**Product**
A motor-driven rehabilitation glove for the right hand. It opens the fingers and thumb again and again. The wearer's own muscle tone closes them.

**Who needs it and why**
- Our therapists visit people at home after a stroke. Many of their hands rest half closed and need daily passive opening.
- Our workshop builds and repairs the equipment, so parts must be easy to get.
- Volume: 30 a year. Cost matters moderately: a mid-priced tool.

**Exercise**
- Fits a size 10 hand.
- Moves each digit through at least 25° and ends within 15° of straight.
- Works digits singly or together, in strokes of 2 to 4 seconds.
- Overcomes a resistance of 0.3 kg on each digit, acting 65 mm from the knuckle on the three long fingers, 45 mm on the little finger and 40 mm on the thumb.
- The therapist can change stroke, speed and digits while it runs.

**Safety**
- In a spasm, no digit is pulled with more than 20 N, even if the electronics fail. Nothing breaks, and one hand can reset it.
- With the power off, the free hand can release every digit without tools.
- It can't exercise while charging.

**Wearing and care**
- No more than 200 g on the hand, all included.
- No more than 50 mm above the back of the hand.
- Bears 100 N from the other hand leaning on it.
- Electrical parts come off by hand, so that the glove can be washed.

**Power and surroundings**
- One hour of exercise per charge.
- Charges from common 9 to 20 V adapters with a 3.5 × 1.35 mm plug.
- Used indoors, in dry rooms.

The designer's answer:

**1. What a digit asks for**

A resistance of 0.3 kg is 3 N. At 65 mm from the knuckle that is 0.19 N m. Only opening needs power, because the hand closes itself, so something that can only pull is enough.

Hinged links along each digit would also do it, but their pivots must match the wearer's joints. A line over the back of the digit needs no pivots. I use a size 10 coated work glove with one 0.5 mm braided polyethylene line per digit.

The lines leave the box about 38 mm above the finger knuckles. On a straight long finger this gives a lever of about 38 mm, so 0.19 / 0.038 = 5 N. With the finger closed by 54° the lever falls to about 24 mm, and the pull rises to 8 N. I take 6 N as the usual working pull; any limit on the fingers must lie above the 8 N.

**2. Motors on the hand**

Motors on the forearm would take weight off the hand. Their lines would then run in sheaths over a moving wrist, where 180° of bends at a friction of 0.15 costs e^0.47 = 1.6 times the pull. One motor for all digits couldn't work them singly without a clutch for each. So five micro servos sit on a box on the back of the hand.

They stand outside the box, four on the wrist wall and the thumb's on the little-finger wall. The 38 × 76 mm board and the 24 × 56 mm battery fill the floor inside, and upright servos, 31 mm tall with their horns, stacked above them would break the 50 mm limit. The servos can stay outside when board and battery move to the forearm, as section 10 asks. The finger servos stand 21.5 mm apart, which leaves 1.3 mm between a horn's tip (16.6 mm from its axis) and the next hub (3.6 mm).

**3. A horn, and where it turns back**

A drum would draw 30 mm in half a turn at a radius of only 9.5 mm and need less torque. But these lines go slack in every cycle, and slack line jumps off a drum. A horn holds its line by a knot, and no fault can draw more than twice its radius.

- Fingers: tied at 15 mm, which draws 30 mm.
- Thumb: tied at 10 mm, which draws 20 mm. It needs less line and more pull.

With crank angle, shrinking knuckle lever and eyelet friction, I estimate 0.12 to 0.14 N m at the worst point for the fingers and 0.08 for the thumb. A common 9 g servo stalls near 0.18 N m, and half of that is too little. The 14 g metal-geared kind stalls at 0.34 N m, and I load it to 0.17.

Near the end of its half turn the horn locks like a toggle. Exercise therefore turns back at 130° (thumb 115°), where the line keeps a lever of 8 mm (thumb 7.5). There the motor current still shows the pull, and a digit can turn an unpowered horn back. This leaves the fingers 6 to 7° short of straight and the thumb 11°.

**4. Letting go in a spasm**

The controller backs off at 10 N (thumb 11 N), but it may fail. A line that breaks would have to be tied again on the wearer's hand. So each line ends in a steel keeper on a 5 × 3 mm magnet, with its back edge against a rim.

The magnet holds with 8.2 N at 3.5 mm from that edge. The line pulls about 2.2 mm above it: 8.2 × 3.5 / 2.2 = 13 N tips the keeper off. That lies between the controller's limit and the brief's 20 N. A nail under the keeper's nose needs 8.2 × 3.5 / 8.5 = 3.4 N.

**5. Holding the box back**

Together the lines drag the box forward with roughly 23 N and tip it onto its front edge. A knit would stretch and eat the stroke. A strap over the lid would lie on the lines.

So a 16 mm hook-and-loop strap that doesn't stretch runs under the box, through the thumb's web and round the heel of the hand. It is sewn under a nylon shoe. The box slides forward onto the shoe's four catches, so the lines' pull seats it. Foam 2 mm thick cushions the front edge.

**6. Guiding the lines**

Each line passes a wire staple beside its horn and a coiled eye at the box's edge. Both are 1 mm stainless wire on two legs, so a line can't twist them. They are sized for a 20 N jerk. Two spare eyes sit at the near corners.

**7. Power, signals and leads**

- Five stalled servos draw 5 A at 6 V. At 90 % efficiency that is 30 / 7.4 / 0.9 = 4.5 A from the two-cell 800 mAh pack, which is rated 5 A.
- The board carries a 6 V converter, the charger, a fuse and a current shunt per servo; these aren't drawn. A plugged-in adapter holds the servo supply off.
- A socketed Nano controller sends the pulses. A 3.5 mm serial socket changes settings with the glove running.
- Battery, switch, charging and button plugs all differ, so none fits another's place.
- Servo leads run in a braided sleeve over the cuff, through a grommet in the thumb wall. A cable tie behind it takes their pull.

**8. Making 30 a year**

No moulding tool pays at this volume.

- Box and lid: printed PETG. Slopes and gabled slots save support, and round holes are drilled in a jig.
- Shoe and anchors: PA12 sintered from powder, nearly as strong across the layers as along them.
- Keepers: 430 stainless sheet, because it is magnetic; cut, drilled, tumbled and blackened.
- Eyelets: bent 304 wire. Pads: cut foam.
- Floor and two wall panels are thinned from 2 to 1.2 mm to save mass.

**9. Assembly and service**

1. Glue the eyelets into box and lid and the pad under the box. Fit the button.
2. Screw in the soldered board, plug in the controller with its program loaded, stick in the battery, and fit grommet, switch and charging socket.
3. Push each servo's ear through its slot, bed the case in hot-melt and drive the ear screw.
4. Thread the leads through the sleeve, feed the sleeve into the grommet and tie it behind, then push the leads' contacts into the plugs. Fit the set-up socket and close the lid.
5. Fit the horns at their slack end and tie the lines.
6. Sew anchors, strap and shoe to the glove. Glue in each magnet while it clings to a keeper, which sets it flush. Slide on the box.
7. Thread the lines through their eyelets. On the wearer's hand, tie each into its keeper with the horn drawn right back and the digit just straight. A finger whose middle joint stays bent is tied as section 10 says.

For washing, lift off the keepers and push the box toward the wrist with about 30 N. Changing a servo means threading its lead again, which is slow.

**10. Check against the brief**

| Target | Verdict |
|---|---|
| Size 10 hand | Met by the bought glove |
| 25° of movement | To be tested. A hand's joints lie about 10 mm deeper than the glove's top cloth; I expect 35° on the fingers and 30° on the thumb |
| Within 15° of straight | To be tested on a hand, because the cloth gives; by geometry 7° on the fingers and 11° on the thumb, if tied straight |
| 0.3 kg resistance | To be tested; estimate 0.14 N m against 0.17 |
| Strokes of 2 to 4 s, digits singly | To be tested in the controller's program; the servo turns 600° a second |
| Settings changed while running | The serial socket allows it; to be tested in the controller's program |
| 20 N in a spasm | 13 N straight, up to about 15.5 N closed; each keeper to be tested on a spring balance, and its one-handed reset on a wearer. That nothing breaks is to be tested too; 15.5 N on a 15 mm horn is 0.23 N m, below the servo's 0.34 at stall |
| Release without power | Met: 3.4 N under each nose |
| No exercise while charging | The board holds the servo supply off while an adapter is plugged in; to be tested on a built board |
| 200 g | Missed: about 230 g, and up to 250 g with solid prints, without the parts on the board that aren't drawn. Bought parts alone weigh about 175 g |
| 50 mm height | Met: 42 mm over horns and lines |
| 100 N on the lid | To be tested. The lid bears it: 100 × 71 / 4 over a strip 54 × 2.6 mm gives 29 MPa, and PETG bears about 45. The box's floor, which passes the load to the shoe, isn't worked out, nor are the eyelets and horns, which stand 3.5 and 4 mm above the lid and can meet the hand first; all must be before release |
| Washable glove | Met: the box slides off with everything electrical; the 30 N push is an estimate |
| One hour | To be tested: 0.8 Ah at about 0.7 A is 1.1 h, less what is left when the controller stops at 7 V. If that falls short, the forearm case needs a larger pack |
| Adapter, 9 to 20 V | The socket fits the plug and bears 24 V; the charger is to be tested at both ends, with a 20 V adapter plugged in live |
| Dry rooms | Met; nothing is sealed, so it suits no wetter place |
| Cost | Not costed; parts, prints and labour must be priced before release |
| Parts easy to get | Servos, controller and plugs are common types; a source for the battery pack with balancer and thermistor has still to be found |

Weak spots, of which I accept the first and the third; the other two stay open:

- The glove opens a half-closed hand, not a fist. A clenched hand is gloved with the keepers off.
- One line spans all joints of a digit. If the middle joint stays bent, the knuckle is drawn back, and a shorter stroke prevents this only while setting and controller are right. So this finger's line is tied with the knuckle straight and the middle joint at the deepest bend it keeps in exercise; this must be tried on a bent finger before release. The horn's full half turn then draws the knuckle past straight only if the middle joint bends deeper, as in a spasm, but the finger can stop more than 15° short of straight when that joint loosens, until its line is tied shorter. A stop that keeps the knuckle from passing straight has still to be worked out, and the buyer must say whether such a finger may miss the 15°.
- A stiffer little finger can ask about 0.18 N m, just over the working torque.
- The extra mass buys servos strong enough for the resistance and a battery for the hour. Before release the 40 g battery and the board with its controller, plugs, switch, button and sockets (34 g), which the model below still has in the box, must move to a case on a forearm band, with the servo leads over the wrist: 250 − 40 − 34 = 176 g, even with solid prints. The case, its band and a way for the five leads over a moving wrist, without dragging on the box, have still to be worked out.

design.py (build123d, millimetres) builds the pieces and their assembly, and ends with product, the parts list, where each made piece names the folder of its shop programs. Its other words: bodies: what moves as one, the first standing still; joins: how the copies of a body hold; joints: a tree, each at 0 in the pose drawn; holds_by: the pair that keeps a setting, or hand, or load; flexible: thin and springy; couples: gears, screws, belts and cables; cables: drawn only; order: each copy with the way it comes from, and how far; show: about six seconds of the product at work; stands: false if it is held, hung or bolted down; in_place: wound, tied or threaded where it sits; yearly: how many are made in a year; spec: the ratings, loads, sizes and flows of such a product; drives: what moves each axis; tools: tool points with their payload. Part 1 of 2:

FILE: design.py
"""Tendon-driven rehabilitation glove for the right hand.

Five micro servos stand on a box on the back of the hand. Each horn draws one line, which straightens
one digit; the wearer's own muscle tone closes it again. x runs to the fingertips, y to the thumb.
"""
import math
from bisect import bisect
from itertools import accumulate, zip_longest

from build123d import *


DIGITS = ("index", "middle", "ring", "little", "thumb")
STANDS = (Align.CENTER, Align.CENTER, Align.MIN)
HANGS = (Align.CENTER, Align.CENTER, Align.MAX)

CLOTH = 0.9  # knit with its coating
PALM_H = 5
WRIST_X, KNUCKLE_X = -44, 30
THUMB_ROOT, THUMB_ANGLE = (-19, 63), 32
ROOTS = {**{d: ((KNUCKLE_X, 0), 0) for d in DIGITS[:4]}, "thumb": (THUMB_ROOT, THUMB_ANGLE)}
ROWS = {  # from the root, near edge, far edge, height; the last row is the tip before it is rounded
    "index": [(0, 34, 55.5, PALM_H), (8, 34, 56, 5.5), (18, 34.5, 58, 8.5), (30, 36, 60, 11), (42, 37.5, 62, 12), (54, 38.5, 62, 11), (68, 41, 62.5, 11), (88, 43, 64.5, 9)],
    "middle": [(0, 7, 33.5, PALM_H), (8, 7, 33.5, 5.5), (18, 7.5, 34, 7), (31, 8, 35.5, 8), (50, 6.5, 37, 8.5), (66, 5, 39.5, 8.5), (78, 7.5, 40.5, 8.5), (100, 12.5, 43.5, 8)],
    "ring": [(0, -24.5, 6.5, PALM_H), (8, -24.5, 6.5, 5.5), (18, -24.5, 7, 7), (32, -26, 7.5, 8.5), (48, -27, 6, 9), (66, -25.5, 4.5, 9), (76, -23.5, 3.5, 9), (90, -22, 5, 8)],
    "little": [(0, -51.5, -25, PALM_H), (8, -52, -25, 5.5), (18, -52.5, -25.5, 6.5), (30, -54, -26.5, 7.5), (41, -55, -28.5, 8), (53, -55, -32.5, 8), (73, -55.5, -37, 7.5)],
    "thumb": [(0, -12, 15.5, PALM_H), (14, -12.5, 15, 6.5), (33, -12.5, 14.5, 9), (48, -11, 13.5, 9), (69, -10.5, 13.5, 8.5)],
}
TIP_L = {"index": 15, "middle": 22, "ring": 17, "little": 14, "thumb": 14}  # the rounded part
CUFF_ROWS = [(-130, -52, 31.5, 10), (-120, -51, 31.5, 10), (-100, -49, 33, 10), (-86, -46.5, 36, 9), (-70, -43.5, 41, 7.5), (-57, -38, 47, 6), (WRIST_X, -38, 57, PALM_H)]
CUFF_END = [(-96, -55), (-100.5, -48), (-107, -34), (-104.5, -21), (-104.5, -10), (-108.5, 4), (-114, 15), (-119.5, 31), (-121.5, 40)]  # of the knit
HEM_END = [(-96.5, -55), (-101, -48), (-110.5, -34), (-111, -21), (-112.5, -10), (-116.5, 4), (-120.5, 15), (-127.5, 31), (-129, 40)]  # of the lower layer
HEM_W = 0.8  # on the upper layer
RIB_PITCH, RIB_H = 2, 0.25
PALM_NEAR = [(WRIST_X, CUFF_ROWS[-1][1]), (-33, -45.5), (-19, -49.5), (2, -50), (KNUCKLE_X, ROWS["little"][0][1])]
PALM_FAR = [(KNUCKLE_X, ROWS["index"][0][2]), (8, 50), (-10, 47.5), (-14.5, 49.5)]  # into the thumb's crotch

# Box, lid and the pad under them
BOX_L, BOX_W, BOX_H, BOX_R = 75, 90, 33, 1
LID_T, SEAM, SEAM_D = 2, 0.4, 0.3
WALL = 2
EDGE = 0.4  # chamfer on the edges that skin and lines meet
LID_CORE, CORE, CORE_R = 0.6, (42, 54), 15  # the lid is thicker in its middle, to bear a leaning hand
RELIEF = 0.8  # the floor and two walls are thinner by this where they carry little
CATCH_PAD, PANEL_Z = (43, 54), (7, 24)  # the floor stays thick round the catches; from and to what height the walls are thin
PANELS = [(((BOX_L / 2, 0), 0), 80), (((9, -BOX_W / 2), -90), 48)]  # each one's seat, facing out, and its width
BASE_PAD, PAD_X = (22, BOX_W - 3), 25  # cushions the box's front edge on the knuckles
PAD_T, PAD_R = 2, 5
BOX_Z = PALM_H + PAD_T
FLOOR_Z = BOX_Z + WALL
RIM_Z = BOX_Z + BOX_H
TOP_Z = RIM_Z + LID_T
LUG_Y, LUG_W, LUG_D, LUG_H = 21.5, 8, 6, 7  # the lid's screw lugs
LIP_X, LIP_L, LIP_H = 12, 40, 3  # the lips that centre the lid
LUG_PLAY = 0.3  # of lugs and lips in the box
LID_SCREW_DROP = 3.5  # below the rim

# Shoe: sewn to the glove under the box, which slides forward onto its catches
SHOE_X, SHOE_L, SHOE_W, SHOE_T = -15.5, 41, 56, 0.8
SHOE_RIM, SHOE_HOLE, SHOE_STITCHES = 4, 1.2, (7, 9)
SHOE_WINDOW, BAR_L = (14, 20), 6
CATCHES = [(-26, 18), (-5, 21)]  # the back of each stem, to the left and the right, close to where the strap leaves the shoe
CATCH_W, STEM_L, CATCH_L, CATCH_T = 6, 3, 8, 1.2
CATCH_PLAY, BARB, BARB_AT = 0.2, 0.3, 6.7

# Strap: sewn under the shoe, it runs through the thumb's web and round the heel of the hand, and closes on the palm
STRAP_W, STRAP_T, STRAP_PLAY = 16, 1, 0.2
STRAP_X, STRAP_ANGLE = -15, -15
STRAP_NEAR, STRAP_FAR = -49.3, (47, 53.5)  # where it rounds the glove's sides; in the web, at its back and its front edge
STRAP_ENDS = (-38, 36)  # of its outer and its inner layer
BRIDGE_WALL, STRAP_STITCHES = 6, (3.5, 28)  # the shoe's bridge over it; the pitches of the holes there, across and along
THREAD_GROOVE = 0.8  # wide, along each row of holes in the bridge

# Micro servo, SG90 pattern: origin on the output axis, under the ears; the motor end lies at +x
SERVO_L, SERVO_W = 22.8, 12.2
SERVO_UP, SERVO_DOWN = 6.8, 15.9  # case above and below the ears' underside
SERVO_AXIS = 6.1  # from the case's outer end
EAR_SPAN, EAR_T, EAR_PITCH, EAR_HOLE = 32.3, 2.5, 27.8, 2
COLLAR_D, COLLAR_H, GEAR_COVER_D = 11.6, 4, 5.6
SPLINE_D, SPLINE_ROOT_D, SPLINE_TEETH, SPLINE_H = 4.8, 4.4, 21, 3
LEAD_Z = 4 - SERVO_DOWN
POCKET_D, POCKET_PLAY = 0.5, 0.15  # the case's motor end sits in the wall
SERVO_REACH = SERVO_L - SERVO_AXIS - POCKET_D  # from the axis to the wall
SERVO_MID = SERVO_L / 2 - SERVO_AXIS
EAR_HOLE_X = SERVO_MID + EAR_PITCH / 2
SPLINE_TOP = SERVO_UP + COLLAR_H + SPLINE_H
STALL, WORKING = 0.34, 0.17  # N m at 6 V, where they draw 1 A and 0.55 A
SERVO_SPEED, SERVO_TURN = 600, 180  # degrees a second, degrees

# Servo seats: four on the wrist wall, the thumb's on the little-finger wall; each a point of the wall and the way in
SERVO_PITCH, THUMB_SERVO_X, EAR_Z = 21.5, -24, 30.6
SEATS = [*[((-BOX_L / 2, (1.5 - k) * SERVO_PITCH), 0) for k in range(4)], ((THUMB_SERVO_X, -BOX_W / 2), 90)]
SLOT_W, SLOT_H = SERVO_W + 2 * POCKET_PLAY, EAR_T + 0.3  # for the inner ear
GABLE_W, GABLE_H = 4.2, 7.4  # the slot's roof, which prints without support
LEDGE_D, RECESS_D = 3.3, 1.1

# Horn and its heat-shrink cover
HUB_D, HUB_H = 7.2, 3.7
ARM_T, ARM_ROOT_W, ARM_TIP_W = 1.5, 5.4, 3.2
LINE_R = 15  # the last hole
HORN_HOLE, HORN_HOLES, HORN_HOLE_PITCH = 1, 4, 2.5  # all but the last under the cover
TIE_R = {**{d: LINE_R for d in DIGITS[:4]}, "thumb": LINE_R - 2 * HORN_HOLE_PITCH}  # the thumb needs less line and more pull
HORN_TOP = SPLINE_TOP + 1.2
HORN_SCREW_Z = SPLINE_TOP + 0.6
HORN_ANGLES = (12, 12, 12, 5, 4)  # clockwise from pointing at the box
# In exercise a horn turns back here, 55 degrees or more short of dead centre. Its line keeps a lever of 8 mm (thumb 7.5), so the pull
# shows in the servo's current, and without power a digit turns the horn back with less than PULL
TURN_BACK = {**{d: 130 for d in DIGITS[:4]}, "thumb": 115}
COVER_FROM, COVER_TO, COVER_T = 5.3, 14.3, 0.4

# Wire eyelets, bent round a 2 mm pin; each stands on two legs, so that a line can neither bend it over nor twist it
WIRE_D, WIRE_HOLE, EYE_R = 1, 1.1, 1.5
STAPLE_UP, STAPLE_DOWN = 1.5, 4.6  # straight legs above and below the lid's face
STAPLE_IN, STAPLE_ASIDE = 3.8, -2  # from its servo's seat
EYE_LEG, EYE_KNEE, EYE_BOSS_W = 4, 1.2, 5.8
EYE_TURNS, EYE_PITCH = 1.5, 1.1
EYE_DROP, EYE_UP = 2, 1.4  # the legs below the rim, the eye's middle above the lid
EYE_RISE = EYE_DROP + LID_T + EYE_UP
EYE_LENGTH = EYE_TURNS * EYE_PITCH
EXIT_Y, THUMB_EXIT_X = (37, 14, -14, -37), -16
CORNER_EYES = [((-34.5, -BOX_W / 2), -90), ((BOX_L / 2, -42), 0)]  # spares at the near corners
EYE_SEATS = [*[((BOX_L / 2, y), 0) for y in EXIT_Y], ((THUMB_EXIT_X, BOX_W / 2), 90), *CORNER_EYES]  # facing out

# Anchors, and the lines as they lie slack. Each line ends in a steel keeper, which lies on a magnet in its anchor with its back edge
# against a rim. Too hard a pull tips it over the rim, and so does a nail under its nose; it clicks on again with one hand
ANCHOR_T, STITCH_GRID, STITCH_HOLE, LOBE_R = 1, (6.6, 5.4), 1, 1.3
MAGNET_D, MAGNET_H, MAGNET_FLOOR, MAGNET_BOND = 5, 3, 0.8, 0.1
MAGNET_HOLD = 8.2  # N on a keeper
RIM_H, RIM_T, RIM_ARC, RIM_PLAY = 0.8, 1, 60, 0.1
SEAT_Z = MAGNET_FLOOR + MAGNET_BOND + MAGNET_H
KEEPER_R, KEEPER_T, NOSE_X, NOSE_R = 3.5, 1.5, 3.5, 1.5
KEEPER_HOLE_X, KEEPER_HOLE, KNOT_POCKET = -1.8, 0.8, (1.8, 0.8)  # the line's hole, and the room under it for the stopper knot
ANCHORS = {"index": (60.5, 49.5, 12), "middle": (68.5, 20, 5), "ring": (65, -11, 3), "little": (47, -45.5, -10), "thumb": (41, 4.5, 20)}  # from each digit's root; each is turned to face its eyelet
LINE_D = 0.5  # braided polyethylene, 300 N
KNOT_D, KNOT_L = 1.1, 2.5  # the whipping at each line's end
# N on a line: at work, where the controller backs off, what eyelets and servo seats are built for, and what the anchor must hold
PULL, LIMIT, SURGE, PROOF = 6, {**{d: 10 for d in DIGITS[:4]}, "thumb": 11}, 20, 35
PAYLOAD = 0.3  # kg at an anchor
FRICTION = 0.15  # of a line on its eyelets
DRAW = {d: 2 * r for d, r in TIE_R.items()}  # of line, in a horn's half turn
KNUCKLE_RANGE = {**{d: 90 for d in DIGITS[:4]}, "thumb": 60}  # of the wearer's hand
# Each line is tied on the wearer's hand, with its horn drawn right back and its digit just straight, so its slack is one DRAW and no
# fault can draw more. Only this fitting takes a horn past TURN_BACK. That bounds the digit's whole bend, not each joint's: a finger whose
# middle joint stays bent is drawn back at the knuckle, so it is given a shorter stroke. LIMIT bounds the pull over the whole exercise,
# and the keeper bounds it at every angle, with or without the controller.
SLACK_ON_LID = {
    "index": [(-20, 31.5), (-8, 31), (3, 34.5), (12, 38), (21, 39), (30, 37)],
    "middle": [(-27, 1), (-18, 0), (-10, 3.5), (-1, 10.5), (8, 14), (22, 14.5), (31, 16)],
    "ring": [(-26, -18), (-17, -16.5), (-6, -14.5), (4, -16.5), (15, -21.5), (25, -23), (32, -18.5)],
    "little": [(-28, -38.5), (-21, -40), (-12, -42), (0, -40), (14, -42.5), (25, -42), (32, -38)],
    "thumb": [(-16.5, -30), (-18, -16), (-19, -2), (-19.5, 16), (-18, 34)],
}
SLACK_IN_AIR = {
    "index": [(41.5, 37.5, 39), (40.5, 39.5, 29), (40, 43, 17), (44.5, 48, 11.5), (48.5, 42.5, 10.5), (54, 39, 11), (60, 38.5, 12), (67, 39.5, 13.5), (75, 44, 15)],
    "middle": [(42, 12.5, 40), (41.5, 7.5, 35), (42.5, 3.5, 30), (48.5, 1, 25.5), (57, 3, 22), (64.5, 10, 19), (71, 20, 17.5), (81, 25.5, 15)],
    "ring": [(43, -12, 39.5), (48, -8, 35), (55.5, -1, 30), (67, 4.5, 24.5), (78, 11, 20), (85, 6, 17.5), (89.5, -1.5, 15.5)],
    "little": [(42.5, -28, 37.5), (48.5, -22, 28), (55.5, -21.5, 20), (61, -23.5, 15), (60, -31.5, 13), (62, -38.5, 13)],
    "thumb": [(-16, 49.5, 39), (-16.5, 49.5, 26), (-18, 49, 11.5), (-19, 55, 6), (-14.5, 63.5, 6.5), (-7, 70, 9), (-0.5, 75, 11.5), (5, 78.5, 13.5)],
}

# Braided sleeve; its rows are x, y, z, width and height, from its open end to the box
GROMMET_X, GROMMET_Z = -27.5, 19.6  # in the thumb wall
GROMMET_HOLE, GROMMET_BORE, GROMMET_D, GROMMET_FLANGE = 11, 8, 14, 2
NECK_D, TIE_W, TIE_T = 7.4, 2.5, 1  # behind the grommet a tie squeezes the sleeve onto the leads and takes their pull
SLEEVE_ROWS = [
    (-35.5, -65, 18, 13, 10), (-38.5, -64, 18, 18.5, 13), (-44.5, -61.5, 18, 21, 14), (-53, -54.5, 18, 17, 13), (-62, -46, 18, 13, 12),
    (-69.5, -34.5, 18, 12.5, 12), (-75, -20, 18, 14.5, 12), (-80, -3, 18, 19, 13), (-81.5, 13, 18, 20, 13), (-81.5, 30, 18, 17, 13),
    (-78, 45, 18, 16.5, 13), (-71, 55.5, 18, 16, 13), (-60, 60, 18.5, 15, 13), (-48, 58.5, 19, 13.5, 12), (-37, 55.5, GROMMET_Z, 11, 11),
    (-30.5, 53, GROMMET_Z, 9, 9), (GROMMET_X, 47.5, GROMMET_Z, GROMMET_BORE, GROMMET_BORE), (GROMMET_X, 43.5, GROMMET_Z, GROMMET_BORE, GROMMET_BORE),
    (GROMMET_X, 41.5, GROMMET_Z, NECK_D, NECK_D), (GROMMET_X, 37.5, GROMMET_Z, NECK_D, NECK_D),
]
BRAID_T, BRAID_STRANDS, BRAID_STEP, WEAVE = 0.6, 12, 2.2, 0.3
FUSED_L, FUSED_T = 5, 1.6  # the free end is melted to a smooth, thick lip
LEAD_GAP_W, LEAD_GAP_H = 7.5, 6.5  # where a lead is pushed through the braid
LEAD_D, LEAD_PITCH, POWER_D, SIGNAL_D = 1.1, 1.15, 1.6, 0.8  # 26, 20 and 30 AWG

# Board and what stands on it, in its own coordinates
BOARD_W, BOARD_L, BOARD_T, BOARD_R = 38, 76, 1.6, 2
BOARD_AT = (-12.8, -1.2)
BOARD_HOLES, BOARD_HOLE = [(-16, -35), (16, -35), (-16, 35), (9, 35)], 2.4  # the last one between the controller's sockets
POST_D, POST_H = 5.5, 4.2
PITCH, PIN, PIN_HOLE = 2.54, 0.64, 1
CONTACT = PIN - 0.04  # the sprung contacts close on the pins
NANO_AT, NANO_L, NANO_W = (9, 18.7), 43.2, 17.8
NANO_PINS, NANO_ROWS, SOCKET_H = 15, 6 * PITCH, 8.5
NANO_DECK, USB_UP = 2.5 + BOARD_T, 2  # its top face above the sockets, the USB socket's middle above that
SERVO_HEADERS = [(-12, 1 - 7 * k) for k in range(5)]
KK_HOLE, KK_BASE, KK_PLUG_H = 1.2, 3.2, 12.7  # Molex KK 254
# No two of these plugs are alike, so none can take another's place
MICRO_FITS = {"switch": ((15, -10), 2), "battery": ((15, -24), 3)}  # Molex Micro-Fit 3.0: place and pins, in a row along -y
FIT_PITCH, FIT_W, FIT_H, FIT_FLOOR, FIT_PLUG_H, FIT_SILO = 3, 4.4, 9.9, 2.5, 15.1, 2.5
FIT_PEG_Y, FIT_PEG_HOLE, FIT_LATCH_Z = 1.96, 1.27, 6.5
XH, PH = (2.5, 2, 7.4, 5.8, 7, 0.8, PIN), (2, 5, 11.9, 4.5, 6, 0.5, 0.5)  # JST: pitch, pins, length, depth, height, wall, pin
JSTS = {"charger": ((-8, 28), XH, PIN_HOLE), "button": ((-6.3, 34.8), PH, 0.75)}  # place, series, hole
JST_FLOOR, JST_GRIP = 2, 0.8

# Battery
PACK_W, PACK_L, PACK_H = 24, 56, 15
PACK_AT, PACK_PLAY = (21, -13), 0.6
FENCE_T, FENCE_H, FENCE_GAP = 1.6, 5, 14
PACK_R = 2
BATTERY_PAD, TAPE_T, TAPE_Y = (PACK_W - 4, 36), 1, -8  # it leaves the pack's end with the ribbon free
RIBBON_Y, RIBBON_W, RIBBON_T, RIBBON_TAB, RIBBON_RISE = 19, 10, 0.3, 16, 30

# Rocker switch, button, charging socket and set-up socket in the thumb wall
SWITCH_X, SWITCH_Z = 26, 24.5
SWITCH_RIM, SWITCH_CUT, SWITCH_DEPTH = (21, 15, 2), (19.4, 13.2), 12.5  # KCD1-101
SWITCH_TABS, SWITCH_TAB_L, ROCKER_TILT = (0, 7), 7.5, 10
JACK_X, JACK_Z = 11, 30.5  # clear of the board, which lifts out past it
JACK_D, JACK_FLATS, JACK_L, JACK_NUT_H = 8, 7.3, 12, 2
JACK_TAGS, JACK_TAG_L = (0, -2.6, 2.6), 5
BUTTON_X, BUTTON_Z = 12.5, 17.5
BUTTON_D, BUTTON_BUSH, BUTTON_BODY = 7, 3.5, (9.5, 10)  # PBS-110
BUTTON_CAP_D, BUTTON_OUT, BUTTON_STEM_D, BUTTON_TRAVEL = 6, 8, 3, 1.5
BUTTON_TAGS, BUTTON_TAG_L = (-2, 2), 5
SETUP_X, SETUP_Z = -26.5, 33  # on the wrist side of the thumb's eyelet, so that plug and lead stay behind its line
SETUP_BODY, SETUP_OFF = (10.5, 9, 10), -0.75  # 3.5 mm stereo jack socket, for a USB serial lead
SETUP_D, SETUP_NECK, SETUP_BORE, SETUP_REACH = 6, 4.5, 3.6, 14
SETUP_TAGS, SETUP_TAG_L = [(3.6, -2.8), (3.6, 2.8), (-5.4, 0)], 3.5  # tip, ring, sleeve

# Small screws: thread, length, head diameter, head height; and their holes
HORN_SCREW, HORN_THREAD, JOURNAL_H = (2, 5, 3.2, 1), 0.4, 3.5  # the thread's pitch and the output's journal
EAR_SCREW, EAR_PILOT, EAR_PILOT_DEPTH = (2, 8, 3.8, 1.4), 1.6, 6.5
LID_SCREW, LID_PILOT, LID_CLEAR = (2, 7, 3.8, 0.9), 1.6, 2.2
BOARD_SCREW, BOARD_PILOT = (2.2, 6.5, 4.2, 1.8), 1.75


def place(xy, z, angle=0):
    return Location((*xy, z), (0, 0, angle))


def spot(location, *point):
    """A point of a placed piece."""
    return (location * Pos(*point)).position


def blend(rows, x):
    """The row at x, on curves that pass through all rows and never overshoot them."""
    rates = [[(v - u) / (b[0] - a[0]) for u, v in zip(a, b)] for a, b in zip(rows, rows[1:])]
    slopes = [rates[0], *([2 * p * q / (p + q) if p * q > 0 else 0 for p, q in zip(a, b)] for a, b in zip(rates, rates[1:])), rates[-1]]
    k = min(max(bisect([r[0] for r in rows], x) - 1, 0), len(rows) - 2)
    h = rows[k + 1][0] - rows[k][0]
    t = (x - rows[k][0]) / h
    return [(1 + 2 * t) * (1 - t) ** 2 * a + t * (1 - t) ** 2 * h * p + t * t * (3 - 2 * t) * b + t * t * (t - 1) * h * q
            for a, b, p, q in zip(rows[k], rows[k + 1], slopes[k], slopes[k + 1])]


# Glove

def cloth_section(x, near, far, height, inset=0.0, size=1.0):
    """A flattened tube across x: flat above and below, with shoulders that soften as it fills."""
    shoulder = min(0.42 * (far - near), PALM_H / 2 + 2 * (height - PALM_H))
    flat, bulge, half = size * ((far - near) / 2 - shoulder), size * (shoulder - inset) * 4 / 3, size * (height / 2 - inset)
    with BuildSketch(Plane(origin=(x, (near + far) / 2, height / 2), x_dir=(0, 1, 0), z_dir=(1, 0, 0))) as section:
        with BuildLine():
            for s in (1, -1):
                Line((-s * flat, s * half), (s * flat, s * half))
                Bezier((s * flat, s * half), (s * (flat + bulge), s * half), (s * (flat + bulge), -s * half), (s * flat, -s * half))
        make_face()
    return section.sketch


def digit_sections(name, inset):
    rows, tip = ROWS[name], TIP_L[name]
    start = rows[-1][0] - tip
    steps = round(start / 3.5)
    shaft = [(start * k / steps, 1) for k in range(steps)]
    dome = [(start + (tip - inset) * math.sin(math.radians(a)), math.cos(math.radians(a))) for a in range(0, 85, 12)]
    return [cloth_section(*blend(rows, x), inset, size) for x, size in shaft + dome]


def make_glove_digit(name):
    with BuildPart() as digit:
        loft(digit_sections(name, 0))
        loft(digit_sections(name, CLOTH), mode=Mode.SUBTRACT)
    return digit.part


STRAP = place((STRAP_X, 0), 0, STRAP_ANGLE)


def strap_band(margin):
    """The strap's way across the hand, seen from above."""
    with BuildSketch() as band:
        with Locations(STRAP):
            Rectangle(STRAP_W + 2 * margin, 2 * max(STRAP_FAR) + 2 * STRAP_T)
    return band.sketch


def strap_section(x, far, layer):
    """The strap's outside (layer 0) or inside (layer 1) at one of its edges; the step is where that layer ends."""
    top, low, end = PALM_H + STRAP_T * (1 - layer), STRAP_T * layer, STRAP_ENDS[layer]
    high, out = low + STRAP_T, STRAP_T * (1 - layer)
    near_y, far_y = STRAP_NEAR - out + (top - high) / 2, far + out - (top - low) / 2
    with BuildSketch(Plane.YZ.offset(x)) as section:
        with BuildLine():
            Polyline((near_y, high), (end, high), (end, low), (far_y, low))
            TangentArc((far_y, low), (far_y, top), tangent=(1, 0))
            Line((far_y, top), (near_y, top))
            TangentArc((near_y, top), (near_y, high), tangent=(-1, 0))
        make_face()
    return section.sketch


def make_strap():
    """Two-sided hook-and-loop tape that doesn't stretch. It holds the shoe down and back against the lines, in place of the knit."""
    edges = list(zip((-STRAP_W / 2, STRAP_W / 2), STRAP_FAR))
    with BuildPart() as strap:
        loft([strap_section(x, far, 0) for x, far in edges], ruled=True)
        loft([strap_section(x, far, 1) for x, far in edges], ruled=True, mode=Mode.SUBTRACT)
    return strap.part


def make_glove_palm():
    thumb = place(THUMB_ROOT, 0, THUMB_ANGLE)
    _, near, far, _ = ROWS["thumb"][0]
    crotch, ball, along = spot(thumb, 0, near, 0), spot(thumb, 0, far, 0), thumb.x_axis.direction
    wrist = (WRIST_X, CUFF_ROWS[-1][2])
    with BuildSketch() as plan:
        with BuildLine():
            sides = [Spline(*PALM_NEAR, tangents=[(1, -0.3), (1, -0.05)]),
                     Spline(*PALM_FAR, crotch, tangents=[(-1, -0.1), along]),
                     Spline(ball, wrist, tangents=[-along, (-1, -0.9)])]
            for a, b in zip(sides, sides[1:] + sides[:1]):
                Line(a @ 1, b @ 0)
        make_face()
    with BuildPart() as palm:
        extrude(plan.sketch, amount=PALM_H, dir=(0, 0, 1))
        fillet(palm.edges().filter_by(GeomType.BSPLINE), PALM_H / 2 - 0.05)
        with BuildSketch(Plane.XY.offset(CLOTH)) as room:
            add(plan.sketch)
            offset(amount=-2 * CLOTH, kind=Kind.INTERSECTION)
        extrude(amount=PALM_H - 2 * CLOTH, mode=Mode.SUBTRACT)
        with BuildSketch(Plane.XY.offset(CLOTH)):  # the lower cloth lies over the strap's ends
            add(room.sketch_local)
            add(strap_band(CLOTH), mode=Mode.INTERSECT)
        extrude(amount=2 * STRAP_T, dir=(0, 0, 1))
        extrude(strap_band(0), amount=2 * STRAP_T, mode=Mode.SUBTRACT)
        add(STRAP * make_strap(), mode=Mode.SUBTRACT)
        for name in DIGITS:  # the ways into the digits
            extrude(place(ROOTS[name][0], 0, ROOTS[name][1]) * cloth_section(*ROWS[name][0], CLOTH + 0.1), amount=3 * CLOTH, both=True, mode=Mode.SUBTRACT)
        extrude(cloth_section(*CUFF_ROWS[-1], 2 * CLOTH), amount=3 * CLOTH, both=True, mode=Mode.SUBTRACT)
    return palm.part


def cuff_sections(inset, step, rib=0.0):
    xs = range(WRIST_X, CUFF_ROWS[0][0] - 1, -step)
    return [cloth_section(*blend(CUFF_ROWS, x), inset + rib * (k % 2)) for k, x in enumerate(xs)]


def hand_side(edge, z, shift=0.0):
    """All that lies on the hand's side of an edge of the cuff, at height z."""
    points = [(x + shift, y) for x, y in edge]
    with BuildSketch(Plane.XY.offset(z)) as side:
        with BuildLine():
            Spline(*points)
            Polyline(points[-1], (points[-1][0], BOX_W), (0, BOX_W), (0, points[0][1]), points[0])
        make_face()
    return side.sketch


def make_glove_cuff():
    with BuildPart() as cuff:
        loft(cuff_sections(0, RIB_PITCH // 2, RIB_H), ruled=True)
        loft(cuff_sections(CLOTH, RIB_PITCH), mode=Mode.SUBTRACT)
        extrude(hand_side(CUFF_END, -1), amount=CUFF_ROWS[0][3] + 2, dir=(0, 0, 1), mode=Mode.INTERSECT)
    return cuff.part


def make_glove_hem():
    high = CUFF_ROWS[0][3]
    with BuildPart() as hem:
        loft(cuff_sections(0, RIB_PITCH))
        loft(cuff_sections(CLOTH, RIB_PITCH), mode=Mode.SUBTRACT)
        loft([hand_side(HEM_END, -0.1), hand_side(CUFF_END, high + 0.1, -HEM_W)], ruled=True, mode=Mode.INTERSECT)
        extrude(hand_side(CUFF_END, -1), amount=high + 2, dir=(0, 0, 1), mode=Mode.SUBTRACT)
    return hem.part


def make_base_pad():
    with BuildPart() as pad:
        with BuildSketch():
            RectangleRounded(*BASE_PAD, PAD_R)
        extrude(amount=PAD_T)
    return pad.part


def make_shoe():
    """A sewing flange with a bridge over the strap and two bars for the box to stand on. The lines' pull seats the box on the catches' stems,
    and with the keepers off, a push of about 30 N toward the wrist takes it off, so that the glove can be washed or changed."""
    floor = PAD_T + WALL
    under, top = floor + CATCH_PLAY, floor + CATCH_PLAY + CATCH_T
    (back, _), (front, _) = CATCHES
    with BuildPart() as shoe:
        with BuildSketch() as flange:
            with Locations((SHOE_X, 0)):
                RectangleRounded(SHOE_L, SHOE_W, SHOE_RIM)
                RectangleRounded(*SHOE_WINDOW, SHOE_RIM, mode=Mode.SUBTRACT)
        extrude(amount=SHOE_T)
        with BuildSketch():
            add(flange.sketch)
            add(strap_band(STRAP_PLAY + BRIDGE_WALL), mode=Mode.INTERSECT)
        extrude(amount=PAD_T)
        with BuildSketch():
            with Locations((back + STEM_L - BAR_L / 2, 0), (front + BAR_L / 2, 0)):
                RectangleRounded(BAR_L, SHOE_W - 2 * SHOE_RIM, 1)
        extrude(amount=PAD_T)
        extrude(strap_band(STRAP_PLAY), amount=STRAP_T, mode=Mode.SUBTRACT)
        with BuildSketch():
            with Locations((SHOE_X, 0)):
                along, across = SHOE_STITCHES
                with GridLocations((SHOE_L - 2 * SHOE_RIM) / (along - 1), SHOE_W - SHOE_RIM, along, 2):
                    Circle(SHOE_HOLE / 2)
                with GridLocations(SHOE_L - SHOE_RIM, (SHOE_W - 3 * SHOE_RIM) / (across - 1), 2, across):
                    Circle(SHOE_HOLE / 2)
            with Locations(STRAP), GridLocations(*STRAP_STITCHES, 3, 2):
                Circle(SHOE_HOLE / 2)
        extrude(amount=PAD_T, mode=Mode.SUBTRACT)
        with BuildSketch(Plane.XY.offset(STRAP_T + SHOE_T)):  # grooves keep the thread clear of the box
            with Locations((SHOE_X, 0)):
                Rectangle(SHOE_L - SHOE_RIM + THREAD_GROOVE, SHOE_W - SHOE_RIM + THREAD_GROOVE)
                Rectangle(SHOE_L - SHOE_RIM - THREAD_GROOVE, SHOE_W - SHOE_RIM - THREAD_GROOVE, mode=Mode.SUBTRACT)
            with Locations(STRAP), GridLocations(*STRAP_STITCHES, 1, 2):
                Rectangle(2 * STRAP_STITCHES[0], THREAD_GROOVE)
        extrude(amount=PAD_T, mode=Mode.SUBTRACT)
        for x, y in CATCHES:
            with BuildSketch(*[Plane.XZ.offset(side) for side in (y, -y)]):
                with Locations((x, 0)):
                    Polygon((0, PAD_T), (STEM_L, PAD_T), (STEM_L, top - EDGE), (STEM_L - EDGE, top), (-CATCH_L, top), (-CATCH_L, under + CATCH_PLAY),
                            (-BARB_AT - BARB, floor - BARB), (-BARB_AT, floor - BARB), (-BARB_AT + BARB + CATCH_PLAY, under), (0, under), align=None)
            extrude(amount=CATCH_W / 2, both=True)
    return shoe.part


def make_anchor():
    """A sewing flange with a cup for the magnet, and on the wrist side the rim that takes the line's pull from the keeper."""
    inner, top = KEEPER_R + RIM_PLAY, SEAT_Z + RIM_H
    with BuildPart() as anchor:
        with BuildSketch():
            Rectangle(*STITCH_GRID)
            with GridLocations(*STITCH_GRID, 2, 2):
                Circle(LOBE_R)
                Circle(STITCH_HOLE / 2, mode=Mode.SUBTRACT)
        extrude(amount=ANCHOR_T)
        Cylinder(KEEPER_R, SEAT_Z, align=STANDS)
        with BuildSketch(Plane.XZ.rotated((0, 0, 180 - RIM_ARC / 2))):  # the rim leans back, so that the keeper tips about its lower edge
            Polygon((0, 0), (inner + RIM_T, 0), (inner + RIM_T, top), (inner + RIM_PLAY, top), (inner, SEAT_Z), (0, SEAT_Z), align=None)
        revolve(revolution_arc=RIM_ARC)
        with Locations((0, 0, SEAT_Z)):  # the magnet is glued in while it clings to a keeper, which sets it flush
            Hole(MAGNET_D / 2 + MAGNET_BOND, MAGNET_H + MAGNET_BOND)
    return anchor.part


def make_magnet():
    with BuildPart() as magnet:
        Cylinder(MAGNET_D / 2, MAGNET_H, align=STANDS)
        chamfer(magnet.edges().filter_by(GeomType.CIRCLE), 0.15)
    return magnet.part


KEEPER_FLANK = math.degrees(math.acos((KEEPER_R - NOSE_R) / NOSE_X))  # where its straight sides leave the disc and meet the nose


def keeper_holes():
    """Each hole: its mouth, its way in, diameter, depth, countersink."""
    mouth, up = Vector(KEEPER_HOLE_X, 0, 0), Vector(0, 0, 1)
    return [(mouth, up, *KNOT_POCKET, 0), (mouth, up, KEEPER_HOLE, KEEPER_T + 0.5, 0)]


def make_keeper():
    """A disc with a nose to lift it by; its origin lies on the magnet."""
    flank = Vector(1, 0).rotate(Axis.Z, KEEPER_FLANK)
    disc, nose = flank * KEEPER_R, flank * NOSE_R + Vector(NOSE_X, 0)
    with BuildPart() as keeper:
        with BuildSketch():
            with BuildLine():
                ThreePointArc(disc, (-KEEPER_R, 0), (disc.X, -disc.Y))
                Line((disc.X, -disc.Y), (nose.X, -nose.Y))
                ThreePointArc((nose.X, -nose.Y), (NOSE_X + NOSE_R, 0), nose)
                Line(nose, disc)
            make_face()
        extrude(amount=KEEPER_T)
        drill(keeper_holes())
    return keeper.part


# Box and lid; the box's origin is the middle of its underside, the lid's likewise

def on_wall(seat, z):
    """A plane on a wall's outer face, its z along the seat's angle, its y up."""
    return Plane(place(seat[0], z, seat[1]) * Plane.YZ.location)


def corbel(seat, top, depth, height, way):
    """The side view of a block inside a wall, with a slope of 45 degrees under it for printing."""
    near, far = way * WALL / 2, way * (WALL + depth)
    with BuildSketch(Plane(place(seat[0], top, seat[1]) * Plane.XZ.location)) as side:
        with BuildLine():
            Polyline((near, 0), (far, 0), (far, -height), (near, -height - abs(far - near)), close=True)
        make_face()
    return side.sketch


LID_SEATS = [((way * BOX_L / 2, y), 90 - 90 * way) for way in (1, -1) for y in (LUG_Y, -LUG_Y)]  # facing out
BOARD = place(BOARD_AT, FLOOR_Z + POST_H)
POSTS = [tuple(spot(BOARD, *xy, 0))[:2] for xy in BOARD_HOLES]
EAR_SCREWS = [tuple(spot(place(xy, 0, angle), EAR_HOLE_X - SERVO_REACH, 0, 0))[:2] for xy, angle in SEATS]


def thumb_wall(x, z):
    return on_wall(((x, BOX_W / 2), 90), z)


def make_box():
    ledge = EAR_Z - BOX_Z
    with BuildPart() as box:
        with BuildSketch():
            RectangleRounded(BOX_L, BOX_W, BOX_R)
        extrude(amount=BOX_H)
        chamfer(box.edges().group_by(Axis.Z)[0], EDGE)
        with BuildSketch(Plane.XY.offset(WALL - RELIEF)):
            RectangleRounded(BOX_L - 2 * WALL, BOX_W - 2 * WALL, BOX_R)
        extrude(amount=BOX_H, mode=Mode.SUBTRACT)
        with Locations((WALL - BOX_L / 2, 0, WALL)):
            Box(*CATCH_PAD, RELIEF, align=(Align.MIN, Align.CENTER, Align.MAX))
        for seat, width in PANELS:  # their roofs are sloped for printing
            with BuildSketch(Plane(place(seat[0], 0, seat[1]) * Plane.XZ.location)):
                low, high = PANEL_Z
                Polygon((-WALL, low), (RELIEF - WALL, low), (RELIEF - WALL, high), (-WALL, high + RELIEF), align=None)
            extrude(amount=width / 2, both=True, mode=Mode.SUBTRACT)
        for seat in EYE_SEATS:  # bosses for the eyelets' legs
            extrude(corbel(seat, BOX_H, EYE_LEG - WALL, 2 * EYE_DROP, -1), amount=EYE_BOSS_W / 2, both=True)
        for seat in SEATS:  # each servo's inner ear passes a gabled slot, which its case covers, and lies on a ledge
            extrude(corbel(seat, ledge, LEDGE_D, EAR_PILOT_DEPTH, 1), amount=SERVO_W / 2 - 2, both=True)
            with BuildSketch(on_wall(seat, ledge)):
                Polygon((0, 0), (SLOT_W / 2, 0), (SLOT_W / 2, SLOT_H), (GABLE_W / 2, GABLE_H), (0, GABLE_H), align=None)
                mirror(about=Plane.YZ)
            extrude(amount=WALL, mode=Mode.SUBTRACT)
            with BuildSketch(on_wall(seat, ledge).offset(WALL)):  # the ear screw's way down
                Rectangle(GABLE_W, BOX_H, align=(Align.CENTER, Align.MIN))
            extrude(amount=-RECESS_D, mode=Mode.SUBTRACT)
            with BuildSketch(Plane(place(seat[0], ledge, seat[1]) * Plane.XZ.location)):  # the pocket that locates the case, its roof sloped
                low, high = -SERVO_DOWN - POCKET_PLAY, SERVO_UP + POCKET_PLAY
                Polygon((0, low), (POCKET_D, low), (POCKET_D, high), (0, high + POCKET_D), align=None)
            extrude(amount=SLOT_W / 2, both=True, mode=Mode.SUBTRACT)
        with Locations(*[(BOX_L / 2 - WALL - SEAM / 2, way * BOX_W / 2) for way in (1, -1)]):  # seams beside the front corners
            Box(SEAM, 2 * SEAM_D, BOX_H, align=STANDS, mode=Mode.SUBTRACT)
        with Locations(*[(x, way * y, WALL) for x, y in CATCHES for way in (1, -1)]):  # keyholes for the shoe's catches, and dimples for their barbs
            wide, from_back = CATCH_W + 3 * CATCH_PLAY, (Align.MIN, Align.CENTER, Align.MAX)
            Box(STEM_L + CATCH_L + 3 * CATCH_PLAY, wide, WALL, align=from_back, mode=Mode.SUBTRACT)
            with Locations((-CATCH_L, 0)):
                Box(CATCH_L - BARB_AT + 2 * CATCH_PLAY, wide, 2 * CATCH_PLAY, align=from_back, mode=Mode.SUBTRACT)
        with BuildSketch(Plane.XY.offset(WALL - RELIEF)):  # posts for the board
            with Locations(*POSTS):
                Circle(POST_D / 2)
        extrude(amount=RELIEF + POST_H)
        with BuildSketch(Plane.XY.offset(WALL - RELIEF)):  # fence round the battery, run into the corner walls
            with Locations((PACK_AT[0] + WALL / 4, PACK_AT[1] - WALL / 4)):
                RectangleRounded(PACK_W + 2 * (PACK_PLAY + FENCE_T) + WALL / 2, PACK_L + 2 * (PACK_PLAY + FENCE_T) + WALL / 2, BOX_R)
            with Locations(PACK_AT):
                Rectangle(PACK_W + 2 * PACK_PLAY, PACK_L + 2 * PACK_PLAY, mode=Mode.SUBTRACT)
                Rectangle(FENCE_GAP, PACK_L, align=(Align.CENTER, Align.MIN), mode=Mode.SUBTRACT)  # open at the pack's free end
        extrude(amount=FENCE_H)
        with BuildSketch(thumb_wall(SWITCH_X, SWITCH_Z - BOX_Z)):  # rocker switch 21 x 15
            Rectangle(SWITCH_CUT[1], SWITCH_CUT[0])
        extrude(amount=-WALL, mode=Mode.SUBTRACT)
        drill(box_holes())
    return box.part


def box_holes():
    """Each hole: its mouth, its way in, diameter, depth, countersink."""
    down = Vector(0, 0, -1)
    into = lambda plane, *sizes, aside=0: (plane.origin + plane.x_dir * aside, -plane.z_dir, *sizes)
    return [
        *[(Vector(*xy, EAR_Z - BOX_Z), down, EAR_PILOT, EAR_PILOT_DEPTH, 0) for xy in EAR_SCREWS],
        *[(Vector(*xy, WALL + POST_H), down, BOARD_PILOT, WALL + POST_H + 1, 0) for xy in POSTS],
        *[into(on_wall(seat, BOX_H - EYE_DROP), WIRE_HOLE, EYE_LEG + 0.5, 0, aside=leg) for seat in EYE_SEATS for leg in (EYE_R, -EYE_R)],
        *[into(on_wall(seat, BOX_H - LID_SCREW_DROP), LID_CLEAR, WALL + 1, LID_SCREW[2]) for seat in LID_SEATS],
        into(thumb_wall(GROMMET_X, GROMMET_Z - BOX_Z), GROMMET_HOLE, WALL + 0.5, 0),
        into(thumb_wall(JACK_X, JACK_Z - BOX_Z), JACK_D + 0.2, WALL + 0.5, 0),
        into(thumb_wall(BUTTON_X, BUTTON_Z - BOX_Z), BUTTON_D + 0.2, WALL + 0.5, 0),
        into(thumb_wall(SETUP_X, SETUP_Z - BOX_Z), SETUP_D + 0.2, WALL + 0.5, 0),
    ]


def drill(holes):
    for mouth, way, d, depth, sink in holes:
        with Locations(Plane(origin=mouth, z_dir=-way)):
            Cylinder(d / 2, depth, align=HANGS, mode=Mode.SUBTRACT)
            with Locations((0, 0, -depth)):
                Cone(0, d / 2, 0.3 * d, align=HANGS, mode=Mode.SUBTRACT)
            if sink:
                Cone(d / 2, sink / 2, (sink - d) / 2, align=HANGS, mode=Mode.SUBTRACT)


STAPLES = [place(xy, 0, angle) * Pos(STAPLE_IN, STAPLE_ASIDE, 0) for xy, angle in SEATS]


def lid_holes():
    """Each hole: its mouth, its way in, diameter, depth, countersink."""
    lugs = [on_wall(seat, -LID_SCREW_DROP).offset(-WALL - LUG_PLAY) for seat in LID_SEATS]
    return [
        *[(spot(staple, 0, y, LID_T), Vector(0, 0, -1), WIRE_HOLE, STAPLE_DOWN + 1.5, 0) for staple in STAPLES for y in (EYE_R, -EYE_R)],
        *[(lug.origin, -lug.z_dir, LID_PILOT, LUG_D + 1, 0) for lug in lugs],
    ]


def make_lid():
    with BuildPart() as lid:
        with BuildSketch(Plane.XY.offset(SEAM)):
            RectangleRounded(BOX_L, BOX_W, BOX_R)
        extrude(amount=LID_T - SEAM)
        chamfer(lid.edges().group_by(Axis.Z)[-1], EDGE)
        with BuildSketch():  # set back, which leaves the seam round the box
            RectangleRounded(BOX_L - 2 * SEAM, BOX_W - 2 * SEAM, BOX_R - SEAM)
        extrude(amount=SEAM)
        with GridLocations(BOX_L - 2 * (WALL + LUG_PLAY) - LUG_D, 2 * LUG_Y, 2, 2):
            Box(LUG_D, LUG_W, LUG_H, align=HANGS)
        chamfer(lid.edges().group_by(Axis.Z)[0], 0.6)
        with Locations(*[(LIP_X, way * (BOX_W / 2 - 1.5 * WALL - LUG_PLAY)) for way in (1, -1)]):
            Box(LIP_L, WALL, LIP_H, align=HANGS)
        chamfer(lid.edges().filter_by_position(Axis.Z, -LIP_H - 0.01, -LIP_H + 0.01).filter_by(Axis.X), 0.4)
        with BuildSketch():
            RectangleRounded(*CORE, CORE_R)
        extrude(amount=-LID_CORE)
        with Locations(*STAPLES):  # bosses for the eyelets' legs
            Box(2 * (STAPLE_IN - WALL - LUG_PLAY), EYE_BOSS_W, STAPLE_DOWN - LID_T, align=HANGS)
        drill(lid_holes())
    return lid.part


def make_lid_eyelet():
    """A staple; its origin lies on the lid, between its legs."""
    with BuildPart() as eyelet:
        with BuildLine(Plane.YZ):
            Line((EYE_R, -STAPLE_DOWN), (EYE_R, STAPLE_UP))
            CenterArc((0, STAPLE_UP), EYE_R, 0, 180)
            Line((-EYE_R, STAPLE_UP), (-EYE_R, -STAPLE_DOWN))
        with BuildSketch(Plane.XY.offset(-STAPLE_DOWN)):
            with Locations((0, EYE_R)):
                Circle(WIRE_D / 2)
        sweep()
    return eyelet.part


def make_wall_eyelet():
    """A coiled eye on two bent stems, which holds the line off the lid's edge; its origin lies on the wall, between its legs."""
    # Both cut ends lie in the wall, away from line and skin
    coil = Plane(origin=(EYE_KNEE, 0, EYE_RISE), x_dir=(0, 1, 0), z_dir=(1, 0, 0)) * Edge.make_helix(EYE_PITCH, EYE_LENGTH, EYE_R)
    with BuildPart() as eyelet:
        with BuildLine() as path:
            for out, y in ((0, EYE_R), (EYE_LENGTH, -EYE_R)):
                leg = Line((-EYE_LEG, y, 0), (out, y, 0))
                knee = TangentArc(leg @ 1, (out + EYE_KNEE, y, EYE_KNEE), tangent=leg % 1)
                Line(knee @ 1, (out + EYE_KNEE, y, EYE_RISE))
            Spline(*coil.positions([k / 18 for k in range(19)]), tangents=[(0, 0, 1), (0, 0, -1)])
        with BuildSketch(Plane(origin=path.wire() @ 0, z_dir=path.wire() % 0)):
            Circle(WIRE_D / 2)
        sweep(path=path.wire())
    return eyelet.part


# Servos

def spline_outline(play=0.0):
    with BuildSketch() as outline:
        Polygon(*[Vector((SPLINE_ROOT_D if k % 2 else SPLINE_D) / 2 + play, 0).rotate(Axis.Z, 180 * k / SPLINE_TEETH) for k in range(2 * SPLINE_TEETH)], align=None)
    return outline.sketch


def make_servo_case():
    # Bought whole: its can motor, four metal gear stages, potentiometer and driver lie inside
    with BuildPart() as case:
        with BuildSketch(Plane.XY.offset(-SERVO_DOWN)):
            with Locations((SERVO_MID, 0)):
                RectangleRounded(SERVO_L, SERVO_W, 0.7)
        extrude(amount=SERVO_DOWN + SERVO_UP)
        fillet(case.edges().group_by(Axis.Z)[0] + case.edges().group_by(Axis.Z)[-1], 0.25)
        for z in (-1.2, LEAD_Z):  # seams between the top, middle and bottom mouldings
            with BuildSketch(Plane.XY.offset(z)):
                with Locations((SERVO_MID, 0)):
                    Rectangle(SERVO_L + 1, SERVO_W + 1)
                    RectangleRounded(SERVO_L - 0.4, SERVO_W - 0.4, 0.5, mode=Mode.SUBTRACT)
            extrude(amount=0.25, mode=Mode.SUBTRACT)
        with BuildSketch():
            with Locations((SERVO_MID, 0)):
                RectangleRounded(EAR_SPAN, SERVO_W, 0.8)
                with GridLocations(EAR_PITCH, 0, 2, 1):
                    Circle(EAR_HOLE / 2, mode=Mode.SUBTRACT)
                with GridLocations(EAR_SPAN, 0, 2, 1):
                    Rectangle(EAR_SPAN - EAR_PITCH, 1.1, mode=Mode.SUBTRACT)
        extrude(amount=EAR_T)
        with BuildSketch(Plane.XY.offset(SERVO_UP)):
            Circle(COLLAR_D / 2)
            with Locations((COLLAR_D / 4, 0)):
                SlotCenterToCenter(COLLAR_D / 2 + 0.6, GEAR_COVER_D)
        extrude(amount=COLLAR_H)
        fillet(case.edges().group_by(Axis.Z)[-1], 0.4)
        with Locations((0, 0, SERVO_UP + COLLAR_H)):
            Hole(SPLINE_D / 2 + 0.05, JOURNAL_H)
        with Locations((-SERVO_AXIS, 0, LEAD_Z)):  # where the lead comes out
            Box(3, 3 * LEAD_PITCH + 0.4, LEAD_D + 0.5, mode=Mode.SUBTRACT)
        with Locations((SERVO_MID, 0, -SERVO_DOWN)):  # the case screws' wells
            with GridLocations(SERVO_L - 3.6, SERVO_W - 3.6, 2, 2):
                Cylinder(1.1, 0.8, align=STANDS, mode=Mode.SUBTRACT)
    return case.part


def make_servo_output():
    with BuildPart() as output:
        with Locations((0, 0, SERVO_UP + COLLAR_H - JOURNAL_H)):
            Cylinder(SPLINE_D / 2, JOURNAL_H + 0.4, align=STANDS)
        extrude(Pos(Z=SPLINE_TOP) * spline_outline(), amount=SPLINE_H, dir=(0, 0, -1))
        with Locations((0, 0, SPLINE_TOP)):
            Hole(HORN_SCREW[0] / 2, HORN_SCREW[1] + 0.5)
    return output.part


def arm_width(x):
    return ARM_ROOT_W + (ARM_TIP_W - ARM_ROOT_W) * x / LINE_R

def make_horn():
    with BuildPart() as horn:
        with Locations((0, 0, HORN_TOP)):
            Cylinder(HUB_D / 2, HUB_H, align=HANGS)
        with BuildSketch(Plane.XY.offset(HORN_TOP)):
            Polygon((0, -ARM_ROOT_W / 2), (LINE_R, -ARM_TIP_W / 2), (LINE_R, ARM_TIP_W / 2), (0, ARM_ROOT_W / 2), align=None)
            with Locations((LINE_R, 0)):
                Circle(ARM_TIP_W / 2)
            with Locations(*[(LINE_R - k * HORN_HOLE_PITCH, 0) for k in range(HORN_HOLES)]):
                Circle(HORN_HOLE / 2, mode=Mode.SUBTRACT)
        extrude(amount=-ARM_T)
        extrude(Pos(Z=SPLINE_TOP) * spline_outline(0.02), amount=HUB_H, dir=(0, 0, -1), mode=Mode.SUBTRACT)
        with Locations((0, 0, HORN_TOP)):
            CounterBoreHole(HORN_SCREW[0] / 2 + 0.1, HORN_SCREW[2] / 2 + 0.5, HORN_TOP - HORN_SCREW_Z)
    return horn.part


def make_horn_cover():
    with BuildPart() as cover:
        for x in (COVER_FROM, COVER_TO):
            with BuildSketch(Plane.YZ.offset(x)):
                with Locations((0, HORN_TOP - ARM_T / 2)):
                    RectangleRounded(arm_width(x) + 2 * COVER_T, ARM_T + 2 * COVER_T, 1.5 * COVER_T)
        loft()
        for x in (COVER_FROM, COVER_TO):
            with BuildSketch(Plane.YZ.offset(x)):
                with Locations((0, HORN_TOP - ARM_T / 2)):
                    Rectangle(arm_width(x), ARM_T)
        loft(mode=Mode.SUBTRACT)
    return cover.part


def make_pierced_cover():
    """The thumb's horn cover, pierced over the hole where its line is tied."""
    with BuildPart() as cover:
        add(make_horn_cover())
        with Locations((TIE_R["thumb"], 0, HORN_TOP + COVER_T)):
            Hole(0.6 * HORN_HOLE / 2)
    return cover.part


def make_screw(d, length, head_d, head_h, countersunk=False):
    """A cross-recessed screw: a pan head stands on z = 0, a countersunk one is flush with it."""
    with BuildPart() as screw:
        Cylinder(d / 2, length, align=HANGS)
        chamfer(screw.edges().group_by(Axis.Z)[0], d / 5)
        if countersunk:
            Cone(d / 2, head_d / 2, head_h, align=HANGS)
        else:
            Cylinder(head_d / 2, head_h, align=STANDS)
            fillet(screw.edges().group_by(Axis.Z)[-1], head_h / 2)
        with BuildSketch(Plane.XY.offset(0 if countersunk else head_h)):
            Rectangle(d, d / 4)
            Rectangle(d / 4, d)
        extrude(amount=-0.7 * head_h, mode=Mode.SUBTRACT)
    return screw.part


SERVOS = [place(xy, EAR_Z, angle) * Pos(-SERVO_REACH, 0, 0) for xy, angle in SEATS]
HORNS = [servo * Rot(Z=-angle) for servo, angle in zip(SERVOS, HORN_ANGLES)]


# Sleeve, grommet and tie

SLEEVE_RUN = [0, *accumulate(math.dist(a[:3], b[:3]) for a, b in zip(SLEEVE_ROWS, SLEEVE_ROWS[1:]))]


def sleeve_at(s):
    """The plane across the sleeve at s from its open end (x to the left, y up), its width and its height."""
    rows = [(run, *row) for run, row in zip(SLEEVE_RUN, SLEEVE_ROWS)]
    near = [Vector(blend(rows, min(max(s + k, 0), SLEEVE_RUN[-1]))[1:4]) for k in (-2, 2)]
    way, row = (near[1] - near[0]).normalized(), blend(rows, s)
    return Plane(origin=row[1:4], x_dir=Vector(0, 0, 1).cross(way), z_dir=way), row[4], row[5]


def braid_sections(inset, weave, lip):
    """Sections whose strands rise and sink in turn, which gives the braid its diamonds; the fused end is smooth, and inset by lip."""
    count, sections = round(SLEEVE_RUN[-1] / BRAID_STEP), []
    for i in range(count + 1):
        s = SLEEVE_RUN[-1] * i / count
        plane, width, height = sleeve_at(s)
        sunk = [lip if s < FUSED_L else inset + weave * ((i + k) % 2) for k in range(2 * BRAID_STRANDS)]
        turns = [math.pi * k / BRAID_STRANDS for k in range(2 * BRAID_STRANDS)]
        points = [plane.from_local_coords(((width / 2 - d) * math.cos(t), (height / 2 - d) * math.sin(t))) for d, t in zip(sunk, turns)]
        sections.append(Face(Wire([Edge.make_spline(points, periodic=True, parameters=list(range(len(points) + 1)))])))
    return sections


def sleeve_run_at(y):
    """How far along the sleeve it passes y, on its way over the cuff."""
    return next(s / 2 for s in range(2 * int(SLEEVE_RUN[-1])) if sleeve_at(s / 2)[0].origin.Y >= y)


def make_sleeve():
    with BuildPart() as sleeve:
        loft(braid_sections(0, WEAVE, 0), ruled=True)
        loft(braid_sections(BRAID_T, 0, FUSED_T), ruled=True, mode=Mode.SUBTRACT)
        for servo in SERVOS[:4]:
            mouth = spot(servo, -SERVO_AXIS, 0, LEAD_Z)
            middle = sleeve_at(sleeve_run_at(mouth.Y))[0].origin
            with BuildSketch(Plane.YZ.offset(middle.X)):
                with Locations((mouth.Y + 0.5, middle.Z)):
                    SlotOverall(LEAD_GAP_W, LEAD_GAP_H)
            extrude(amount=mouth.X - middle.X, mode=Mode.SUBTRACT)
    return sleeve.part


def make_grommet():
    with BuildPart() as grommet:
        with Locations((0, 0, GROMMET_FLANGE / 2), (0, 0, -WALL - GROMMET_FLANGE / 2)):
            Cylinder(GROMMET_D / 2, GROMMET_FLANGE)
        fillet(grommet.edges(), 0.4 * GROMMET_FLANGE)
        Cylinder(GROMMET_HOLE / 2, WALL, align=HANGS)
        Hole(GROMMET_BORE / 2)
    return grommet.part


def make_cable_tie():
    with BuildPart() as tie:
        with BuildSketch():
            Circle(NECK_D / 2 + TIE_T)
            with Locations((0, NECK_D / 2 + 1.8)):
                RectangleRounded(4.4, 3.6, 0.6)
            Circle(NECK_D / 2, mode=Mode.SUBTRACT)
        extrude(amount=-TIE_W)
    return tie.part


# Electrics; parts on the board stand on z = 0, their pins reach down through it

NANO_ROW_X = [NANO_AT[0] + way * NANO_ROWS / 2 for way in (1, -1)]
HEADERS = {**{name: place(xy, 0, -90) for name, (xy, _) in MICRO_FITS.items()}, **{name: place(xy, 0) for name, (xy, _, _) in JSTS.items()}}


def make_board():
    with BuildPart() as board:
        with BuildSketch():
            RectangleRounded(BOARD_W, BOARD_L, BOARD_R)
            with Locations(*BOARD_HOLES):
                Circle(BOARD_HOLE / 2, mode=Mode.SUBTRACT)
            with Locations(NANO_AT), GridLocations(NANO_ROWS, PITCH, 2, NANO_PINS):
                Circle(PIN_HOLE / 2, mode=Mode.SUBTRACT)
            with Locations(*SERVO_HEADERS), GridLocations(PITCH, 0, 3, 1):
                Circle(KK_HOLE / 2, mode=Mode.SUBTRACT)
            for name, (_, pins) in MICRO_FITS.items():
                with Locations(HEADERS[name]), GridLocations(FIT_PITCH, 0, pins, 1):
                    Circle(PIN_HOLE / 2, mode=Mode.SUBTRACT)
                with Locations(HEADERS[name] * Pos(Y=FIT_PEG_Y)), GridLocations((pins + 1) * FIT_PITCH, 0, 2, 1):
                    Circle(FIT_PEG_HOLE / 2, mode=Mode.SUBTRACT)
            for xy, (pitch, pins, *_), hole in JSTS.values():
                with Locations(xy), GridLocations(pitch, 0, pins, 1):
                    Circle(hole / 2, mode=Mode.SUBTRACT)
        extrude(amount=BOARD_T)
    return board.part


def make_controller_socket():
    with BuildPart() as strip:
        Box(2.5, NANO_PINS * PITCH, SOCKET_H, align=STANDS)
        with GridLocations(0, PITCH, 1, NANO_PINS):
            Box(0.3, PIN, 3, align=HANGS)
        with Locations((0, 0, SOCKET_H)), GridLocations(0, PITCH, 1, NANO_PINS):
            Box(CONTACT, CONTACT, 6.5, align=HANGS, mode=Mode.SUBTRACT)
    return strip.part


def make_controller():
    """Arduino Nano; z = 0 is the top of its sockets. Its USB end lies at +y; the program is loaded there before it is plugged in."""
    deck = NANO_DECK
    with BuildPart() as nano:
        with GridLocations(NANO_ROWS, 0, 2, 1):
            Box(2.5, NANO_PINS * PITCH, 2.5, align=STANDS)
        with Locations((0, 0, deck)):
            Box(NANO_W, NANO_L, BOARD_T, align=HANGS)
        with Locations((0, 0, -6)), GridLocations(NANO_ROWS, PITCH, 2, NANO_PINS):
            Box(PIN, PIN, 6 + deck + 1, align=STANDS)
        with Locations((0, 4, deck)):
            Box(7, 7, 1, rotation=(0, 0, 45), align=STANDS)  # ATmega328P
        with Locations((0, -6, deck)):
            Box(6, 3.5, 2, align=STANDS)  # reset button
        with Locations((0, NANO_L / 2 - 3, deck)):
            Box(7.6, 9, 3.9, align=STANDS)  # Mini-USB socket
        with Locations((0, NANO_L / 2, deck + USB_UP)):
            Box(6.8, 6, 3, mode=Mode.SUBTRACT)
    return nano.part


def make_servo_header():
    with BuildPart() as header:
        Box(3 * PITCH, 5.8, KK_BASE, align=STANDS)
        with Locations((0, -2.4, 0)):  # the back wall keys and latches the plug
            Box(2 * PITCH, 1, 11.7, align=STANDS)
        with Locations((0, 0, -3.2)), GridLocations(PITCH, 0, 3, 1):
            Box(PIN, PIN, 14.2, align=STANDS)
    return header.part


def make_servo_plug():
    with BuildPart() as plug:
        with Locations((0, 0.5, 0)):
            Box(3 * PITCH + 0.5, 4.8, KK_PLUG_H, align=STANDS)
        with Locations((0, -2.3, 0)), GridLocations(2 * PITCH + 1.3, 0, 2, 1):  # polarising ribs
            Box(1, 0.8, 6, align=STANDS)
        with GridLocations(PITCH, 0, 3, 1):
            Box(CONTACT, CONTACT, 8.5, align=STANDS, mode=Mode.SUBTRACT)
        with Locations((0, 0, KK_PLUG_H)), GridLocations(PITCH, 0, 3, 1):
            Box(1.8, 2, 2, align=HANGS, mode=Mode.SUBTRACT)
    return plug.part


def silos(pins, size):
    """A Micro-Fit's row of square silos; the first has two corners cut, which keys the plug."""
    with BuildSketch() as row:
        with GridLocations(FIT_PITCH, 0, pins, 1):
            Rectangle(size, size)
        chamfer(row.faces().sort_by(Axis.X)[0].vertices().group_by(Axis.Y)[-1], 0.6)
    return row.sketch
